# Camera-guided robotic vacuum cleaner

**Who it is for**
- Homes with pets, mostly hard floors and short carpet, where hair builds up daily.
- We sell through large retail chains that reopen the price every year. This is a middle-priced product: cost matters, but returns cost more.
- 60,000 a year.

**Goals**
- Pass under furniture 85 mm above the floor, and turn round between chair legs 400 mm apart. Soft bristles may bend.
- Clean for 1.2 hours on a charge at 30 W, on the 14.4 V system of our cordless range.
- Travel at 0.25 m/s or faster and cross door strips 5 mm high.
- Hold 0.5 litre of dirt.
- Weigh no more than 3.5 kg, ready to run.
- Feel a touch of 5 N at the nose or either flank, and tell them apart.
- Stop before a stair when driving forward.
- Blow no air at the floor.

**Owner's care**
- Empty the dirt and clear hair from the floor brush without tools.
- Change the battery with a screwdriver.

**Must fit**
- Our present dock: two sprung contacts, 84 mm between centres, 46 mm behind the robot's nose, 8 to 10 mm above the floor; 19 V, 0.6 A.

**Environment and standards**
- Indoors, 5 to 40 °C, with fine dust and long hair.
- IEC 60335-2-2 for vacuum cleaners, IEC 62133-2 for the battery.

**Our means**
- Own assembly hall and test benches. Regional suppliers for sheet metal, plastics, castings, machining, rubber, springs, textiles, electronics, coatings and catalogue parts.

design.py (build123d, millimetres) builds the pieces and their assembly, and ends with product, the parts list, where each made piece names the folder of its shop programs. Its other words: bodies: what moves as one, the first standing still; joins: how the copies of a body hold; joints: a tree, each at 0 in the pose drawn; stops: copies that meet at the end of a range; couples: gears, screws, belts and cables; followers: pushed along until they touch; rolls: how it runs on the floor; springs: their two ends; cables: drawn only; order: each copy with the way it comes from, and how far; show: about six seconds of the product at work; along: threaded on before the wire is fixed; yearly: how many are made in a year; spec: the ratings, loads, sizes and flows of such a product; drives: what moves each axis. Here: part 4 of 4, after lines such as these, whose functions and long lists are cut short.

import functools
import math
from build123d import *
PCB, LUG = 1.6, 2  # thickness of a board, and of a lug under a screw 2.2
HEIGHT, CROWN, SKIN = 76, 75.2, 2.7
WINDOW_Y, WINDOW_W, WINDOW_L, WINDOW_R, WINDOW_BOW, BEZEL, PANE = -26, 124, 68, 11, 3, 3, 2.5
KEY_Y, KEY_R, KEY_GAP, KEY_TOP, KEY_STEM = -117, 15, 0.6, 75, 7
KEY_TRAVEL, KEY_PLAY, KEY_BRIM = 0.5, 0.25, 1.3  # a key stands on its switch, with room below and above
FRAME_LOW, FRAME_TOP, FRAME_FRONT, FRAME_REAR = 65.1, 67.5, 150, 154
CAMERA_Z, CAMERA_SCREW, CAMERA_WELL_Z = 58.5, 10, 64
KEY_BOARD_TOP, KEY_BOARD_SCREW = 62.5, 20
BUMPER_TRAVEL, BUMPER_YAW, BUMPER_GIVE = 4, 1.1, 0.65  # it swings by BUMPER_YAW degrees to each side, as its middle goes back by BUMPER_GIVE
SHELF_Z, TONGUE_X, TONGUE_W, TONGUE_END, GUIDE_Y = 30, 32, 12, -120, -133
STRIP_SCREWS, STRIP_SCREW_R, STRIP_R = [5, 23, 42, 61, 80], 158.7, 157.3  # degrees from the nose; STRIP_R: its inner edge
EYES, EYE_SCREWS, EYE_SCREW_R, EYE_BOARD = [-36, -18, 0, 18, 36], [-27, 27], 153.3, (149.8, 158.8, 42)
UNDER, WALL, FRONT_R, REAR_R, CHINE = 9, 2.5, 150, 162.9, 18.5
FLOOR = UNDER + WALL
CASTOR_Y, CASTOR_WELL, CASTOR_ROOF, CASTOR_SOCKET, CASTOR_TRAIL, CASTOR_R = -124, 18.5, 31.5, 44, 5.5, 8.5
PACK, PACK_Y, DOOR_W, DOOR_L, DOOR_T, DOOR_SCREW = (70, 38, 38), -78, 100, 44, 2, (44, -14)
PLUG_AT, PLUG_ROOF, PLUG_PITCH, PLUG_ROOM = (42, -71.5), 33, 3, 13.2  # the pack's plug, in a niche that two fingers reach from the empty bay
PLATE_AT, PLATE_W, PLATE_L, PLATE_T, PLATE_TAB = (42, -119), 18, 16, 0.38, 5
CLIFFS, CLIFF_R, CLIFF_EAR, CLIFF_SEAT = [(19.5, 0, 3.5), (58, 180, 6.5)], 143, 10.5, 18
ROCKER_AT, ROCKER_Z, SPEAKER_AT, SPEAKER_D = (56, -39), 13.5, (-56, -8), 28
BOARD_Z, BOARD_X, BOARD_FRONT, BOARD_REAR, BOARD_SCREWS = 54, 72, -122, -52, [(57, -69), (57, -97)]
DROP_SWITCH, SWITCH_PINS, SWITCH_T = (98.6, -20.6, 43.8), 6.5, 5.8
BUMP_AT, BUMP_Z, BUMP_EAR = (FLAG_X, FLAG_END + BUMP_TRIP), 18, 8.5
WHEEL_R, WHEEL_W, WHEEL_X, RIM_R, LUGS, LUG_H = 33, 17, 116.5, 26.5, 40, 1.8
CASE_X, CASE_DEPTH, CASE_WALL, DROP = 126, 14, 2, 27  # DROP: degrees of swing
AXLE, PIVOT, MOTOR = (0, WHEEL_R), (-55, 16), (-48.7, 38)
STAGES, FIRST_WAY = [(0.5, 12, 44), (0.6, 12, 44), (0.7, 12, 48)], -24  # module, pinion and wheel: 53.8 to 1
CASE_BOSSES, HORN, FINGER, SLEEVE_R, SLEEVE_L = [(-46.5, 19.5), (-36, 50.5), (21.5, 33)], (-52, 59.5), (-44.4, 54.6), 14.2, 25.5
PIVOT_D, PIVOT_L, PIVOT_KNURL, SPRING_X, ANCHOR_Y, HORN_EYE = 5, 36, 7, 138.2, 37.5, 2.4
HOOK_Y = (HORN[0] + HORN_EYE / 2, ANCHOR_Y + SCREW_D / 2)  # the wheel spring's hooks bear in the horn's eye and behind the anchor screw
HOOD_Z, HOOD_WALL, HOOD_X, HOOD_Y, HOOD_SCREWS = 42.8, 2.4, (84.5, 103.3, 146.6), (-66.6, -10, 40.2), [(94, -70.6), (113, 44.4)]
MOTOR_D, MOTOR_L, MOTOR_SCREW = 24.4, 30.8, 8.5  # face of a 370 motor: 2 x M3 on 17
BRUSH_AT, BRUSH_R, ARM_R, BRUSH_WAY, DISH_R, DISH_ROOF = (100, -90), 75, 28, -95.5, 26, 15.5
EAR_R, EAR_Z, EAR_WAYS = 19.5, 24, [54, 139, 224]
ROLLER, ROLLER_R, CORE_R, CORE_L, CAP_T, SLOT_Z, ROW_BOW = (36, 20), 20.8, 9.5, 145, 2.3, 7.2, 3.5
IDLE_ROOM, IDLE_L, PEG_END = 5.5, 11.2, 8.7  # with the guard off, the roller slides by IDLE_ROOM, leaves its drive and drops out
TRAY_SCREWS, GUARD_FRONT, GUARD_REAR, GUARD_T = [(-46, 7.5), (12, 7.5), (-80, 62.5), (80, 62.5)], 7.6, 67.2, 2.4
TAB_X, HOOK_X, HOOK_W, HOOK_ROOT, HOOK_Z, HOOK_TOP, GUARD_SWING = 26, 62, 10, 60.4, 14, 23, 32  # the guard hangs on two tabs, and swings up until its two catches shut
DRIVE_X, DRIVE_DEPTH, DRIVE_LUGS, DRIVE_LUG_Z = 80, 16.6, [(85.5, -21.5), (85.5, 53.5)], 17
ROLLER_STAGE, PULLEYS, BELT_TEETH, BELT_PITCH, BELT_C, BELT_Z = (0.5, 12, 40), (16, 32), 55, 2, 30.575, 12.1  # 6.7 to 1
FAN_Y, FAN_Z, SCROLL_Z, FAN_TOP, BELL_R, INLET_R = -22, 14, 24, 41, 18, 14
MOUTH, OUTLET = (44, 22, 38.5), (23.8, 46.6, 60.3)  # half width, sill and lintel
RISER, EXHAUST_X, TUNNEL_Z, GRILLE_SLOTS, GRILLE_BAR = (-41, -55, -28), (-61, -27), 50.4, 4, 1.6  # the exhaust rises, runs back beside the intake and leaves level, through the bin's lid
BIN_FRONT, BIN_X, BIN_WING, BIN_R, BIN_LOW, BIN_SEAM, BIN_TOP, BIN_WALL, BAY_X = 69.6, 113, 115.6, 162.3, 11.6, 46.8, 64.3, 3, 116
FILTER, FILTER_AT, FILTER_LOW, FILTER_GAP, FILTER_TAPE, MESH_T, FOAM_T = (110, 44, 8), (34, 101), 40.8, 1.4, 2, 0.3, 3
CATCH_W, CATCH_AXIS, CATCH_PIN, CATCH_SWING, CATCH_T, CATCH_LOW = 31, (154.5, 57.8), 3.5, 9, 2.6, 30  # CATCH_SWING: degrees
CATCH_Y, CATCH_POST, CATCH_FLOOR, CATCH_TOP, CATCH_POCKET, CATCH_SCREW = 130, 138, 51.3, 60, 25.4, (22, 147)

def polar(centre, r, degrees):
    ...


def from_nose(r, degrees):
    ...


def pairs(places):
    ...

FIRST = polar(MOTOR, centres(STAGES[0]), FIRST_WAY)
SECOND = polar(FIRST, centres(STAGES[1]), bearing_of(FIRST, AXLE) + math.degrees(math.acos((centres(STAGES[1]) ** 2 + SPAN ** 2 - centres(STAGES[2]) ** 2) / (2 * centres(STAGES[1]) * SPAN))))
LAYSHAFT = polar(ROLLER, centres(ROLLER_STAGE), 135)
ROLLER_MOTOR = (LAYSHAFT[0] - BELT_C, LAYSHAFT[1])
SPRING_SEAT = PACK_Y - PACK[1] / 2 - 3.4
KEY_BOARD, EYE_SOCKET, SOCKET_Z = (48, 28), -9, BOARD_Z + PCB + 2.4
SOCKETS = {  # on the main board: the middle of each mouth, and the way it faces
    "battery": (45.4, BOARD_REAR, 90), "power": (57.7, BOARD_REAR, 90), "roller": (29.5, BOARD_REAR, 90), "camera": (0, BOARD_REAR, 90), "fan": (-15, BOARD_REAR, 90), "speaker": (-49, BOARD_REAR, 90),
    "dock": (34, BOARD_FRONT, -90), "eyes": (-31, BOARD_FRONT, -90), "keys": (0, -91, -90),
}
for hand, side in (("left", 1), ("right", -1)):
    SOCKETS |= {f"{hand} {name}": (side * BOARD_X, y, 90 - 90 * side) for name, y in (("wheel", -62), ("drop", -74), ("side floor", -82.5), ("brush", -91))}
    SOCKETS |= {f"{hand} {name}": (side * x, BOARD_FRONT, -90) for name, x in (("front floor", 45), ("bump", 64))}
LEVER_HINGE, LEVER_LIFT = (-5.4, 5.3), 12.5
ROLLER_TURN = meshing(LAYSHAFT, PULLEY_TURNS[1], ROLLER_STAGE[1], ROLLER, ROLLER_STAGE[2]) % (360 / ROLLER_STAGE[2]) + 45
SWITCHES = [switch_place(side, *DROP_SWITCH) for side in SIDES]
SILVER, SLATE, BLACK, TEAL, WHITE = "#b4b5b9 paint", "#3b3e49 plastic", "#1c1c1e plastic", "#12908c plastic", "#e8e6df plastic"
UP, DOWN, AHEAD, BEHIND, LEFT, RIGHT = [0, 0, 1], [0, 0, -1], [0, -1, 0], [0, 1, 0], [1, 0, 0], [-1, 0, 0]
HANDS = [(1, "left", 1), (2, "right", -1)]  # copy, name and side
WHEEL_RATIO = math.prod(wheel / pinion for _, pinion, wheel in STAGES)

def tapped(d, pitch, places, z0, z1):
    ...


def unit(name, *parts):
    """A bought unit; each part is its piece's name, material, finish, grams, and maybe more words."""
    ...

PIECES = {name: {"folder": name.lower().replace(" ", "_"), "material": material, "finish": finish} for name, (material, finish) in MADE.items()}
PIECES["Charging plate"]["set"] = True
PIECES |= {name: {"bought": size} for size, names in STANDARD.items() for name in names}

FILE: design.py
for bought in (
    unit("large or penny washer ISO7093 M3, 9 x 0.8", ("Guide washer", "steel", "zinc steel", 0.35)),
    unit("brushed DC motor 370, 14.4 V 6 W, 5500 rpm, 5 mN m, D shaft, with Hall encoder", ("Wheel motor", "steel", "zinc steel", 62, {"threads": tapped(3, 0.5, pairs([(MOTOR_SCREW, 0)]), 0, -4)}), ("Wheel rotor", "steel", "steel", 4)),
    unit("small brushed DC motor 385, 12 V, 9500 rpm, D shaft", ("Roller motor", "steel", "zinc steel", 75.2, {"threads": tapped(2.5, 0.45, pairs([(8, 0)]), 0, -3.5)}), ("Roller rotor", "steel", "steel", 0.5)),
    unit("side brush gear motor, 14.4 V 1.5 W, 40 to 1, 170 rpm, 0.04 N m", ("Brush motor", "steel", "zinc steel", 52), ("Brush shaft", "steel", "steel", 2.4, {"threads": tapped(2.5, 0.45, [(0, 0)], 11.3, 17.5)})),
    unit("brushless blower motor with scroll and driver, 14.4 V 20 W, 18000 rpm, 2000 Pa", ("Blower", "pbt", BLACK, 115), ("Impeller", "pbt", WHITE, 12)),
    unit("timing belt round-tooth 2 mm, 6 wide, endless, 110 long, 55 teeth", ("Belt", "rubber", "black rubber", 0.8, {"flexible": True})),
    unit("lithium-ion battery pack, 4 x 18650, 14.4 V 3000 mAh, with protection board and thermistor", ("Battery", "pvc", "#2b5fae plastic", 210)),
    unit("panel socket, Micro-Fit 3.0, 3-way, 8.5 A", ("Battery socket", "pa66", "black plastic", 1.2)),
    unit("latching plug, Micro-Fit 3.0, 3-way, 8.5 A", ("Battery plug", "pa66", "black plastic", 0.8)),
    unit("closed-cell EPDM foam cord 2 x 2, joined to a ring", ("Lid seal", "foam", "black", 0.4)),
    unit("pleated fleece filter 110 x 44 x 8", ("Pleated filter", "polyester fleece", "white", 13)),
    unit("self-adhesive closed-cell EPDM foam tape 6 x 2", ("Filter seal", "foam", "black", 0.5)),
    unit("nylon bristle bundle, 0.2 mm filaments, 55 long", ("Tuft", "PA6", "#2a2a2c plastic", 0.4, {"flexible": True})),
    unit("nylon strip brush, 0.2 mm filaments, 133 long", ("Bristle strip", "PA6", "#2a2a2c plastic", 2, {"flexible": True})),
    unit("infrared floor sensor module, 3.3 V 20 mA", ("Floor sensor", "PC", "#3a1216 plastic", 2.5)),
    unit("slotted photo-interrupter module, gap 5, 3.3 V 10 mA", ("Bump sensor", "PC", "black plastic", 1)),
    unit("camera module with wide-angle lens and mapping processor, 3.3 V 0.5 W", ("Camera", "FR4", BLACK, 4)),
    unit("mylar voice speaker, 28 across, 8 ohm 0.5 W", ("Speaker", "zinc steel", "zinc steel", 5.5)),
    unit("snap-action lever microswitch 12.8 x 5.8 x 6.5, 30 V 1 A", ("Microswitch", "pbt", "black plastic", 0.5), ("Microswitch lever", "stainless steel 301", "stainless steel", 0.1)),
    unit("surface-mount tact switch 6 x 6, 5 high, 1.6 N, 12 V 50 mA", ("Key switch", "pa6", "black plastic", 0.25), ("Key switch button", "pom", "grey plastic", 0.03)),
    unit("rectangular rocker switch 15 x 10.5, cut-out 13.5 x 8.5, 1-pole, 6 A", ("Power switch", "pa66", "black plastic", 1.4), ("Power rocker", "pa66", "black plastic", 0.5)),
):
    PIECES |= bought


def each(name, count, first=1, step=1):
    return [f"{name}-{first + step * k}" for k in range(count)]


def numbered(n, *names):
    return [f"{name}-{n}" for name in names]


def put(names, way, travel=30):
    return {"put": [names] if isinstance(names, str) else names, "from": way, "travel": travel}


def hinge(name, on, at, axis, **more):
    return {"name": name, "type": "hinge", "on": on, "moves": name, "at": list(at), "axis": list(axis), **more}


def slide(name, on, at, axis, travel, **more):
    return {"name": name, "type": "slide", "on": on, "moves": name, "at": list(at), "axis": axis, "range": [0, travel], **more}


BODIES = {
    "frame": ["Chassis-1"],
    "bumper": [*numbered(1, "Bumper", "Band", "Bumper strip", "Bumper board"), *each("Strip screw", 2 * len(STRIP_SCREWS)), *each("Bumper board screw", 2), *each("Eye hood", len(EYES))],
    "castor": numbered(1, "Castor fork", "Castor stem", "Castor axle"), "castor roller": ["Castor roller-1"],
    "roller": [*numbered(1, "Roller core", "Drive cap", "Idle cap", "Roller pin", "Roller gear", "Roller bearing inner", "Roller blade"), *each("Bristle strip", 2)],
    "layshaft": ["Layshaft gear-1"], "roller rotor": numbered(1, "Roller rotor", "Motor pulley"), "fan": ["Impeller-1"],
    "bin": [*numbered(1, "Bin tub", "Filter deck", "Lid seal", "Mesh filter", "Foam filter", "Pleated filter", "Filter seal", "Bin lid", "Catch spring", "Catch cover"), *each("Catch screw", 2), *each("Deck screw", 4)],
    "bin catch": ["Bin catch-1"], "power": ["Power rocker-1"],
}
JOINTS = [
    # A hit on the nose drives the bumper back and cuts both beams. One from 14 to 90 degrees to a side swings it about the far guide post, and cuts that side's beam alone,
    # until the ribs at the bumper's end meet the chassis.
    {"name": "bumper", "type": "turn-slide", "on": "frame", "moves": "bumper", "at": [0, GUIDE_Y, SHELF_Z], "axis": BEHIND, "about": UP,
     "range": {"slide": [0, BUMPER_TRAVEL], "turn": [-BUMPER_YAW, BUMPER_YAW]}, "after": {"bumper.slide": BUMPER_GIVE}},
    hinge("castor", "frame", (0, CASTOR_Y, CASTOR_ROOF), UP), hinge("castor roller", "castor", (0, CASTOR_Y + CASTOR_TRAIL, CASTOR_R), LEFT),
    # The roller's underside runs backward and throws the dirt up the ramp. Its tray is screwed fast, where some robots let it float
    hinge("roller", "frame", (0, *ROLLER), LEFT), hinge("layshaft", "frame", (DRIVE_X + 8, *LAYSHAFT), LEFT), hinge("roller rotor", "frame", (DRIVE_X, *ROLLER_MOTOR), LEFT),
    hinge("fan", "frame", (0, FAN_Y, SCROLL_Z), DOWN),
    hinge("bin catch", "bin", (0, *CATCH_AXIS), LEFT, range=[0, CATCH_SWING]),
    slide("bin", "frame", (0, FILTER_AT[1], BIN_LOW), BEHIND, 100, comes_out=True, after={"bin catch": CATCH_SWING}),
    hinge("power", "frame", (*ROCKER_AT, ROCKER_Z - 0.75), BEHIND, range=[0, 22], holds_by=["Power switch-1", "Power rocker-1"]),
]
JOINS = [
    ["Window-1", "Top frame-1", "glue"], ["Bezel-1", "Window-1", "glue"], ["Band-1", "Bumper-1", "glue"], ["Speaker-1", "Chassis-1", "glue"], ["Power switch-1", "Chassis-1", "snap"],
    # The castor's bush has ramped barbs, so that a hand pulls it out.
    ["Castor stem-1", "Castor fork-1", "press"], ["Castor axle-1", "Castor fork-1", "press"], ["Castor bush-1", "Chassis-1", "snap"], ["Battery socket-1", "Chassis-1", "snap"], ["Battery plug-1", "Battery socket-1", "snap"],
    ["Layshaft-1", "Belt case-1", "press"], ["Roller bearing outer-1", "Belt case-1", "press"], ["Roller bearing inner-1", "Roller gear-1", "press"], ["Motor pulley-1", "Roller rotor-1", "press"],
    ["Drive cap-1", "Roller core-1", "glue"], ["Idle cap-1", "Roller core-1", "glue"], ["Roller pin-1", "Idle cap-1", "press"],
    ["Roller blade-1", "Roller core-1", "overmould"], *([name, "Roller core-1", "glue"] for name in each("Bristle strip", 2)),
    ["Roller guard-1", "Chassis-1", "snap"], ["Scraper-1", "Roller guard-1", "glue"], ["Inlet seal-1", "Roller tray-1", "glue"], ["Outlet seal-1", "Fan duct-1", "glue"], ["Bin lid-1", "Bin tub-1", "snap"],
    ["Blower-1", "Fan mount-1", "press"], ["Fan mount-1", "Chassis-1", "press"], ["Lid seal-1", "Filter deck-1", "press"], *([name, "Bumper board-1", "glue"] for name in each("Eye hood", len(EYES))),
    ["Filter seal-1", "Pleated filter-1", "glue"], ["Filter seal-1", "Filter deck-1", "press"], ["Mesh filter-1", "Foam filter-1", "glue"], ["Foam filter-1", "Filter deck-1", "press"],
]
STOPS = [
    *({"joint": "bumper.slide", "at": at, "between": ["Bumper-1", "Chassis-1"]} for at in (0, BUMPER_TRAVEL)),
    {"joint": "bin catch", "at": 0, "between": ["Bin catch-1", "Catch cover-1"]}, {"joint": "bin catch", "at": CATCH_SWING, "between": ["Bin catch-1", "Bin lid-1"]},
    {"joint": "bin", "at": 0, "between": ["Bin tub-1", "Chassis-1"]},
]
COUPLES = [
    {"follows": "layshaft", "drive": "roller", "ratio": -ROLLER_STAGE[2] / ROLLER_STAGE[1], "between": ["Layshaft gear-1", "Roller gear-1"]},
    {"follows": "roller rotor", "drive": "layshaft", "between": ["Motor pulley-1", "Layshaft gear-1"], "belt": "Belt-1"},
]
SPRINGS = [{"copy": "Catch spring-1", "from": ["bin", [0, CATCH_POST, CATCH_FLOOR]], "to": ["bin catch", [0, CATCH_POST, CATCH_TOP - CATCH_T]]}]
DRIVES = [
    {"joint": "roller", "by": ["Roller motor-1", "Roller rotor-1"], "rated": 0.045, "peak": 0.28, "speed": 7200},  # 8 mN m and 8,000 rpm through 6.7 to 1
    {"joint": "fan", "by": ["Blower-1", "Impeller-1"], "rated": 0.007, "peak": 0.014, "speed": 108000},
]
FOLLOWERS, MODULES = [], []

for n, hand, side in HANDS:
    arm, wheel, second, first, rotor, brush, key = (f"{hand} {name}" for name in ("arm", "wheel", "second gear", "first gear", "rotor", "brush", "key"))
    case, cover, out, inward = f"{hand.title()} gear case-1", f"{hand.title()} gear cover-1", [side, 0, 0], [-side, 0, 0]
    pins, tufts, motor_screws, cover_screws = each("Gear pin", 2, n, 2), each("Tuft", 3, 3 * n - 2), each("Wheel motor screw", 2, n, 2), each("Gear cover screw", 3, n, 2)
    BODIES |= {
        arm: [case, cover, *pins, *motor_screws, *cover_screws, *numbered(n, "Wheel motor", "Wheel bearing outer", "Pivot pin")],
        wheel: numbered(n, "Axle gear", "Wheel bearing inner", "Wheel hub", "Tyre", "Wheel screw"), second: [f"Second gear-{n}"], first: [f"First gear-{n}"], rotor: numbered(n, "Wheel rotor", "Motor pinion"),
        brush: [*numbered(n, "Brush shaft", "Brush hub", "Brush screw"), *tufts], key: [f"Key-{n}"], f"{key} switch": [f"Key switch button-{n}"],
        f"{hand} drop switch": [f"Microswitch lever-{n}"],
    }
    JOINTS += [
        hinge(arm, "frame", (side * WHEEL_X, *PIVOT), RIGHT, range=[0, DROP], lifted=True), hinge(wheel, arm, (side * WHEEL_X, *AXLE), LEFT),
        *(hinge(name, arm, (side * (CASE_X + 6), *at), LEFT) for name, at in ((second, SECOND), (first, FIRST), (rotor, MOTOR))),
        hinge(brush, "frame", (side * BRUSH_AT[0], BRUSH_AT[1], DISH_ROOF), [0, 0, -side]),
        slide(key, "frame", (side * KEY_STEM, KEY_Y, FRAME_TOP), DOWN, KEY_TRAVEL, range=[-KEY_PLAY, KEY_TRAVEL]),
        slide(f"{key} switch", "frame", (side * KEY_STEM, KEY_Y, FRAME_TOP), DOWN, KEY_TRAVEL),  # it clicks at 0.25, and the rest is its board's give
        hinge(f"{hand} drop switch", "frame", (SWITCHES[n - 1] * Pos(*LEVER_HINGE, SWITCH_T / 2)).position, -SWITCHES[n - 1].z_axis.direction, range=[0, 10.5]),
    ]
    JOINS += [
        *([name, case, "press"] for name in (*pins, f"Wheel bearing outer-{n}", f"Pivot pin-{n}")), [f"Wheel bearing inner-{n}", f"Axle gear-{n}", "press"], [f"Motor pinion-{n}", f"Wheel rotor-{n}", "press"],
        [f"Tyre-{n}", f"Wheel hub-{n}", "overmould"], *([f"Brush hub-{n}", name, "overmould"] for name in tufts), [f"Key switch-{n}", "Key board-1", "solder"],
        [f"Charging plate-{n}", "Chassis-1", "stake"],  # its two tabs are folded over
    ]
    STOPS += [
        {"joint": arm, "at": 0, "between": [case, f"{hand.title()} wheel hood-1"]}, {"joint": arm, "at": DROP, "between": [case, "Chassis-1"]},
        {"joint": key, "at": -KEY_PLAY, "between": [f"Key-{n}", "Middle panel-1"]}, {"joint": key, "at": KEY_TRAVEL, "between": [f"Key-{n}", "Top frame-1"]},
    ]
    COUPLES += [{"follows": a, "drive": b, "ratio": -stage[2] / stage[1], "between": numbered(n, *gears)}
                for a, b, stage, gears in ((second, wheel, STAGES[2], ("Second gear", "Axle gear")), (first, second, STAGES[1], ("First gear", "Second gear")), (rotor, first, STAGES[0], ("Motor pinion", "First gear")))]
    FOLLOWERS += [
        {"joint": f"{hand} drop switch", "between": [f"Microswitch lever-{n}", case], "toward": -1},
        {"joint": f"{key} switch", "between": [f"Key switch button-{n}", f"Key-{n}"], "toward": -1},
    ]
    SPRINGS += [
        {"copy": f"Wheel spring-{n}", "from": [arm, [side * SPRING_X, HOOK_Y[0], HORN[1]]], "to": ["frame", [side * SPRING_X, HOOK_Y[1], HORN[1]]]},
        {"copy": f"Bumper spring-{n}", "from": ["bumper", [side * TONGUE_X, TONGUE_END, SHELF_Z - 1.25]], "to": ["frame", [side * TONGUE_X, SPRING_SEAT, SHELF_Z - 1.25]]},
    ]
    DRIVES += [
        {"joint": wheel, "by": numbered(n, "Wheel motor", "Wheel rotor"), "rated": round(0.005 * WHEEL_RATIO * 0.75, 2), "peak": 0.6, "speed": 520},  # 87 rpm: 0.3 m/s
        {"joint": brush, "by": numbered(n, "Brush motor", "Brush shaft"), "rated": 0.04, "peak": 0.12, "speed": 1020},
    ]
    MODULES += [
        {"group": f"{hand} tyre", "steps": [{"put": [f"Wheel hub-{n}"]}, put(f"Tyre-{n}", out)]},
        {"group": f"{hand} module", "steps": [
            {"put": [case]}, put(pins, out), put(numbered(n, "Wheel bearing outer", "Wheel bearing inner"), inward), put(numbered(n, "Wheel motor", "Wheel rotor"), inward, 50), put(motor_screws, out),
            put(f"Axle gear-{n}", out, 35), put(f"First gear-{n}", out), put(f"Motor pinion-{n}", out), put(f"Second gear-{n}", out), put(cover, out), put(cover_screws, out),
            put(f"@{hand} tyre", inward, 45), put(f"Wheel screw-{n}", inward), put(f"Pivot block-{n}", inward), put(f"Pivot pin-{n}", inward, PIVOT_L + 4)]},
        put(f"@{hand} module", UP, 70), put(each("Pivot block screw", 3, n, 2), DOWN), put(f"Wheel spring-{n}", UP), put(f"Anchor screw-{n}", UP),
        put(numbered(n, "Brush motor", "Brush shaft"), UP, 60), put(each("Brush motor screw", 3, n, 2), UP),
    ]

ORDER = [
    {"put": ["Chassis-1"]}, put(each("Charging plate", 2), DOWN), put(each("Floor sensor", 4), UP, 60), put(each("Floor sensor screw", 4), UP),
    put(numbered(1, "Power switch", "Power rocker"), DOWN), put("Speaker-1", UP, 60), put("Battery socket-1", DOWN, 45), put(each("Bump sensor", 2), UP, 60), put(each("Bump sensor screw", 2), UP),
    {"group": "castor", "steps": [{"put": ["Castor fork-1"]}, put("Castor roller-1", DOWN), put("Castor axle-1", LEFT), put("Castor bush-1", UP), put("Castor stem-1", UP)]},
    *MODULES,
    {"group": "roller", "steps": [
        {"put": ["Roller core-1"]}, put("Roller blade-1", RIGHT, 160), put("Drive cap-1", LEFT), put("Idle cap-1", RIGHT), put("Roller pin-1", RIGHT),
        *(put(name, [0, *polar((0, 0), 1, ROLLER_TURN + way)]) for name, way in (("Bristle strip-1", 90), ("Bristle strip-2", 270))), put("Idle block-1", RIGHT)]},
    {"group": "roller drive", "steps": [
        {"put": ["Belt case-1"]}, put("Layshaft-1", LEFT), put(numbered(1, "Roller bearing outer", "Roller bearing inner"), RIGHT), put(numbered(1, "Roller motor", "Roller rotor"), RIGHT), put(each("Roller motor screw", 2), LEFT),
        put("Roller gear-1", LEFT), put("Layshaft gear-1", LEFT), put("Belt-1", LEFT), put("Motor pulley-1", LEFT), put("Belt cover-1", LEFT), put(each("Belt cover screw", 3), LEFT)]},
    put("@roller drive", UP, 70), put(each("Belt case screw", 2), UP), put("Roller tray-1", UP, 60), put(each("Tray screw", 4), UP), put("Inlet seal-1", BEHIND),
    *(put(numbered(n, "Microswitch", "Microswitch lever"), UP) for n in (1, 2)), put(each("Switch screw", 2), UP),
    put("Fan mount-1", UP, 60), put(numbered(1, "Blower", "Impeller"), UP, 60), put("Fan seal-1", UP), put("Fan duct-1", UP), put(each("Duct screw", 2), UP), put("Outlet seal-1", BEHIND),
    {"group": "eyes", "steps": [{"put": ["Bumper board-1"]}, put(each("Eye hood", len(EYES)), UP)]},
    {"group": "bumper", "steps": [
        {"put": ["Bumper-1"]}, put("Band-1", AHEAD, 160), {"put": ["@eyes"], "path": [[0, 6, 0], [0, 0, 3], [0, 150, 0]]}, put(each("Bumper board screw", 2), UP), put(each("Bumper spring", 2), BEHIND)]},
    put("@bumper", UP, 60), put(each("Guide washer", 2), UP), put(each("Guide screw", 2), UP),
    put(["Left wheel hood-1", "Right wheel hood-1"], UP, 40), put(each("Hood screw", 4), UP), put("Main board-1", UP), put(each("Board screw", 4), UP),
    {"group": "deck", "steps": [{"put": ["Filter deck-1"]}, put("Lid seal-1", UP)]},
    {"group": "cassette", "steps": [{"put": ["Pleated filter-1"]}, {"put": ["Filter seal-1"], "in_place": "wound"}]},
    {"group": "mat", "steps": [{"put": ["Foam filter-1"]}, put("Mesh filter-1", DOWN)]},
    {"group": "lid", "steps": [
        {"put": ["Bin lid-1"]}, put("@deck", DOWN), put(each("Deck screw", 4), DOWN), put("@cassette", DOWN), put("@mat", DOWN),
        put("Catch spring-1", UP), put("Bin catch-1", UP, 45), put("Catch cover-1", UP), put(each("Catch screw", 2), UP)]},
    {"group": "bin", "steps": [{"put": ["Bin tub-1"]}, put("@lid", UP)]},
    put("@bin", BEHIND, 100),
    {"group": "keypad", "steps": [{"put": ["Key board-1"]}, *(put(numbered(n, "Key switch", "Key switch button"), UP) for n in (1, 2))]},
    {"group": "top", "steps": [
        {"put": ["Top frame-1"]}, put("Camera-1", DOWN), put(each("Camera screw", 2), DOWN), put("@keypad", DOWN), put(each("Key board screw", 2), DOWN), put(each("Key", 2), UP),
        put("Window-1", UP), put("Bezel-1", UP), put("Left panel-1", UP, 60), put("Right panel-1", UP, 60), put("Middle panel-1", UP), put(each("Panel screw", 10), DOWN)]},
    {"put": ["@top"], "path": [[0, 1, 2.1], [0, 0, 60]]},  # its last move slips the frame under the tooth of the bin's catch
    put(each("Case screw", 8), DOWN, 60), put("Bumper strip-1", DOWN), put(each("Strip screw", 2 * len(STRIP_SCREWS)), DOWN),
    put("Battery plug-1", DOWN, 45), put("Battery-1", DOWN, 45), put("Battery door-1", DOWN), put(each("Door screw", 2), DOWN), put("@castor", DOWN, 50),
    {"put": ["@roller"], "path": [[-IDLE_ROOM, 0, 0], [0, 0, -45]]},
    {"group": "guard", "steps": [{"put": ["Roller guard-1"]}, put("Scraper-1", DOWN)]},
    put("@guard", DOWN) | {"turn": {"at": [0, GUARD_FRONT - 0.1, UNDER], "axis": RIGHT, "angle": GUARD_SWING}},
    *(step for n, hand, side in HANDS for step in (
        {"group": f"{hand} brush", "steps": [{"put": each("Tuft", 3, 3 * n - 2)}, put(f"Brush hub-{n}", UP)]}, put(f"@{hand} brush", DOWN), put(f"Brush screw-{n}", DOWN))),
]


def wire(d, colour, way, ends_on):
    """A wire round these corners, in bends of 3.2 diameters."""
    through = [(way[0], way[1] - way[0])]
    for before, corner, after in zip(way, way[1:], way[2:]):
        into, out = (corner - before).normalized(), (after - corner).normalized()
        back = 3.2 * d * math.tan(math.radians(into.get_angle(out)) / 2)
        through += [(corner - into * back, into), (corner + out * back, out)]
    through = [spot for spot, last in zip(through, [None, *through]) if not last or (spot[0] - last[0]).length > 1.5 and (spot[0] - way[-1]).length > 1.5]
    spots = [("frame", *spot) for spot in through[:-1 if ends_on != "frame" else None]] + [(ends_on, way[-1], way[-1] - way[-2])]
    return {"d": d, "finish": f"{colour} plastic", "through": [[body, [round(v, 2) for v in at], [round(v, 3) for v in along.normalized()]] for body, at, along in spots]}


def loom(d, colours, socket, *corners, beside=0, z=SOCKET_Z, ends=None, ends_on="frame"):
    """Wires side by side from a socket of the main board, one of each colour. The first corner is how far they run straight out. ends: where each is soldered, if they part."""
    x, y, heading = SOCKETS[socket]
    mouth, flat, colours = polar((x, y), beside, heading + 90), Vector(*polar((0, 0), d, heading + 90)), colours.split()
    way, steps = [Vector(*polar(mouth, -2, heading), z), Vector(*polar(mouth, corners[0], heading), z), *map(Vector, corners[1:])], [flat]
    for before, corner, after in zip(way, way[1:], way[2:]):  # the ribbon is mitred at each corner
        into, out = (corner - before).normalized(), (after - corner).normalized()
        lean = flat.dot(out) / (1 + into.dot(out))
        steps.append(flat - into * lean)
        flat -= (into + out) * lean
    ways = [[at + step * (k - (len(colours) - 1) / 2) for at, step in zip(way, [*steps, flat])] for k in range(len(colours))]
    for run, end in zip(ways, ends or []):
        run[-1] = Vector(end)
    return [wire(d, colour, run, ends_on) for colour, run in zip(colours, ways)]


# Supply rails
#   VM      14.4 V (12 to 16.8), 2.1 A in use and 3.3 A at rated loads, 5 A slow fuse, 8.5 A plugs: from the battery's three wires, through the rocker switch's two wires, to a plane of the main board
#   +3V3    3.3 V, 0.6 A: a TPS54202 converter on VM feeds controller, radio, gyro and voice
#   SENSORS 3.3 V, 0.35 A: a switch on +3V3 feeds camera, encoders, floor and bump sensors and the bumper board, and is open while the robot sleeps
#   DOCK    19 V, 0.6 A: from the two charging plates, a wire each and the right one plus, to a BQ24650 charger. It runs from the dock alone, wakes a flat pack, charges it at 0.59 A to 16.76 V ahead of the rocker,
#           and reads the pack's thermistor on its third wire
# Drivers, inputs and their leads
#   wheel motors    a DRV8871 bridge each, limited to 1.5 A; red and black wire and the encoder's four-core lead, with a loop for the arm's swing
#   brush motors    an AO3400A each, with diode and shunt, 0.1 A (0.5 stalled); red and black wire. The right motor's wires cross to its other tags, so that both brushes sweep inward
#   roller motor    an AO3400A with diode and 2 W shunt, 0.75 A (3.7 stalled: the controller cuts it off, or else a 1.1 A resettable fuse), pulsed to 12 V; red and black wire in a four-way 8.5 A plug, which fits no other socket
#   blower          its own driver, 1.3 A on VM; four wires with speed command and speed pulse. A resistor holds the command low while the controller is off
#   floor sensors   four analogue inputs; three cores each. They are read between the passes of the brushes' arms
#   bumper board    five infrared eyes and a linear Hall sensor for boundary strips; red and black wire and a seven-core lead, with a bow for the bumper's travel.
#                   The two sockets face each other, so the wires cross in the bow, from pin 1 to pin 1
#   bump sensors    two inputs; three cores each
#   drop switches   two inputs; two wires each. The controller stops every motor when a wheel drops, and the rocker cuts VM
#   camera, keys    a serial port and two inputs; an eight-way and a six-way flat cable, each folded once, so that the top lifts 80 with them plugged in
#   speaker         a PAM8302A; two wires
ROLLER_TAGS = [(DRIVE_X - 42.6, ROLLER_MOTOR[0] + y, ROLLER_MOTOR[1]) for y in (-9.1, 9.1)]
PLUG_RUN = 13
FLAT_WAY, FOLD_Z = "white ", (60, 63.4)
EYE_PITCH, EYE_STAGGER = 1.5, 2  # the bumper board's wires: side by side at the sockets, and one behind the other where they cross
BRUSH_LEADS = {"left": [[8], [8]], "right": [[8], [4, (-86, -90, SOCKET_Z + 3.2)]]}  # how red and black leave the socket: on the right, black passes over red
PACK_REAR, PACK_LOW = PACK_Y + PACK[1] / 2, UNDER + DOOR_T
# The pack's lead, 100 long, lies along its rounded edge, so that the pack comes out of the bay before it is unplugged.
PACK_LEAD = [(-1, "black", PACK_REAR - 1.9, PACK_LOW + 0.8), (0, "yellow", PACK_REAR - 0.2, PACK_LOW + 0.8), (1, "red", PACK_REAR - 0.2, PACK_LOW + 2.5)]
CABLES = [
    *(run for k, colour, lane, low in PACK_LEAD for y in [PLUG_AT[1] + PLUG_PITCH * k]
      for run in loom(1.5, colour, "battery", PLUG_RUN, (SOCKETS["battery"][0] + PLUG_PITCH * k, BOARD_REAR + PLUG_RUN, 48.3), (PLUG_AT[0], y, 48.3), (PLUG_AT[0], y, low), (PLUG_AT[0], lane, low),
                      (10 - PACK[0] / 2, lane, low), (2 - PACK[0] / 2, lane - 2.2, low + 2.2), beside=-PLUG_PITCH * k)),
    *(run for x in (0, 5) for run in loom(1.5, "red", "power", PLUG_RUN, (ROCKER_AT[0] + x, ROCKER_AT[1], ROCKER_Z + 16.3), beside=PLUG_PITCH * (0.5 - x / 5))),
    *loom(1.3, "black", "roller", PLUG_RUN, (32.5, ROLLER_TAGS[0][1], 51), (32.5, *ROLLER_TAGS[0][1:]), ROLLER_TAGS[0], beside=-PLUG_PITCH / 2),
    *loom(1.3, "red", "roller", PLUG_RUN, (32.5, ROLLER_TAGS[1][1], 57), (32.5, *ROLLER_TAGS[1][1:]), ROLLER_TAGS[1], beside=-1.5 * PLUG_PITCH),
    *loom(1.1, "red black yellow blue", "fan", 7, (SOCKETS["fan"][0], BOARD_REAR + 7, FAN_TOP)),
    *loom(1, "red black", "speaker", 5, (SPEAKER_AT[0] - 10, BOARD_REAR + 5, SOCKET_Z), (SPEAKER_AT[0] - 10, SPEAKER_AT[1], 54), (SPEAKER_AT[0] - 10, SPEAKER_AT[1], FLOOR + 4.2)),
    *(run for side, colour in ((1, "black"), (-1, "red"))
      for run in loom(1.2, colour, "dock", 5.5, (33 + side, -127.5, 48), (side * 22.5, -112, 48), (side * 22.5, -112, FLOOR + 1), (side * (PLATE_AT[0] - PLATE_W / 2 - 1.2), PLATE_AT[1] + 1, FLOOR + 1), beside=side - 1)),
    *(run for k, colour in ((-1, "red"), (0, "black"), (1, "grey")) for way in [EYE_SOCKET - math.degrees(EYE_PITCH * k / EYE_BOARD[0])]
      for run in loom(1.3, colour, "eyes", 9 + EYE_STAGGER * k, *((*from_nose(EYE_BOARD[0] + r, way), SHELF_Z + 3.2) for r in (EYE_STAGGER * k - 9, 0.5)),
                      beside=EYE_PITCH * k, z=SOCKET_Z - 0.9, ends_on="bumper")),
    *loom(0.5, 6 * FLAT_WAY, "keys", 3.5, (0, -94.5, FOLD_Z[0]), *((-14, -56, z) for z in FOLD_Z), (0, -98, KEY_BOARD_TOP + 1), (0, KEY_Y + KEY_BOARD[1] / 2, KEY_BOARD_TOP + 1), z=BOARD_Z + PCB + 1),
    *loom(0.5, 8 * FLAT_WAY, "camera", 3.5, (0, BOARD_REAR + 3.5, FOLD_Z[0]), *((14, -96, z) for z in FOLD_Z), (0, -51, FOLD_Z[1]), (0, -41, CAMERA_Z - 0.5), (0, WINDOW_Y - 9, CAMERA_Z - 0.5), z=BOARD_Z + PCB + 1),
]
for _, hand, s in HANDS:
    encoder, lane = polar(MOTOR, 8.6, FIRST_WAY + 180), s * (HOOD_X[0] - 1.4)
    front, flank = ((*from_nose(CLIFF_R, s * way), CLIFF_SEAT + 4 + lift) for way, _, lift in CLIFFS)
    tags = [polar(BRUSH_AT, 8, EAR_WAYS[1] + way) for way in (90, -90)]
    drop_tags = [(s * (DROP_SWITCH[0] - x), DROP_SWITCH[1] + y, 46.7) for x, y in ((5.3, 4), (0.2, 5.4))][::s]
    bump = (s * (BUMP_AT[0] + 4.5), BUMP_AT[1] + 4.2)
    CABLES += [
        *loom(1.2, "red black blue", f"{hand} wheel", 8.2, (s * 80, -61, 25), (s * 69, -50, 25), (s * 69, -48, encoder[1]), (s * (CASE_X - MOTOR_L - 6), *encoder), ends_on=f"{hand} arm"),
        *loom(0.9, "green black", f"{hand} drop", 11.1, (lane, -28, SOCKET_Z), (s * 79, -15, 46.7), (s * (DROP_SWITCH[0] - 5.3), DROP_SWITCH[1] + 4.6, 46.7), ends=drop_tags),
        *loom(1.6, "orange", f"{hand} side floor", 11.1, (s * 92, flank[1], SOCKET_Z), (*flank[:2], SOCKET_Z), flank),
        *loom(1.6, "orange", f"{hand} front floor", BOARD_FRONT - front[1], front),
        *loom(1.6, "green", f"{hand} bump", 6, (bump[0], BOARD_FRONT - 6, 42), (*bump, 42), (*bump, BUMP_Z + 3)),
        *(run for (x, y), colour, way, lead in zip(tags, ("red", "black"), (-1, 1), BRUSH_LEADS[hand])
          for run in loom(1.2, colour, f"{hand} brush", *lead, (s * x, y, SOCKET_Z), (s * x, y, DISH_ROOF + WALL + 33.8), beside=way)),
    ]

product = {
    "name": "Robotic vacuum cleaner with camera navigation",
    "yearly": 60000,
    "pieces": PIECES, "bodies": BODIES, "joins": JOINS, "joints": JOINTS, "stops": STOPS, "couples": COUPLES, "followers": FOLLOWERS, "springs": SPRINGS, "drives": DRIVES, "cables": CABLES, "order": ORDER,
    "rolls": {"along": AHEAD, "wheels": [["left wheel", "Tyre-1"], ["right wheel", "Tyre-2"], ["castor roller", "Castor roller-1"]]},
    "show": [
        {"move": {"left key": KEY_TRAVEL}, "seconds": 0.3},
        {"move": {"left key": 0, "roll": 300, "left brush": 1080, "right brush": 1080, "roller": 2160, "fan": 3600}, "seconds": 2.2, "steady": True},
        {"move": {"bumper.slide": BUMPER_TRAVEL}, "seconds": 0.3}, {"move": {"bumper.slide": BUMPER_GIVE}, "seconds": 0.2}, {"move": {"bumper.turn": BUMPER_YAW}, "seconds": 0.2}, {"move": {"bumper.turn": 0}, "seconds": 0.2},
        {"move": {"bumper.slide": 0, "roll": 120, "castor": 180, "left brush": 1800, "right brush": 1800, "roller": 3600, "fan": 6120}, "seconds": 1.4},
        {"move": {"bin catch": CATCH_SWING}, "seconds": 0.3}, {"move": {"bin": 90}, "seconds": 0.8}, {"move": {"bin": 0}, "seconds": 0.6}, {"move": {"bin catch": 0}, "seconds": 0.2},
    ],
    "spec": {"size": [None, 330, HEIGHT], "grams": 2950, "volts": 14.4, "watts": 30, "run_hours": 1.2, "flows": [
        {"of": "air", "in": [0, ROLLER[0] + 16.5, UNDER], "out": [*FILTER_AT, MOUTH[2] - 4], "bore": 8},  # from the roller's mouth to the filter
        {"of": "air", "in": [0, FILTER_AT[1], OUTLET[2] - 2], "out": [EXHAUST_X[1] - 4.5, BIN_R - 4.5, TUNNEL_Z + 5], "bore": 2},  # from the filter through the fan to the grille at the rear
    ]},
}
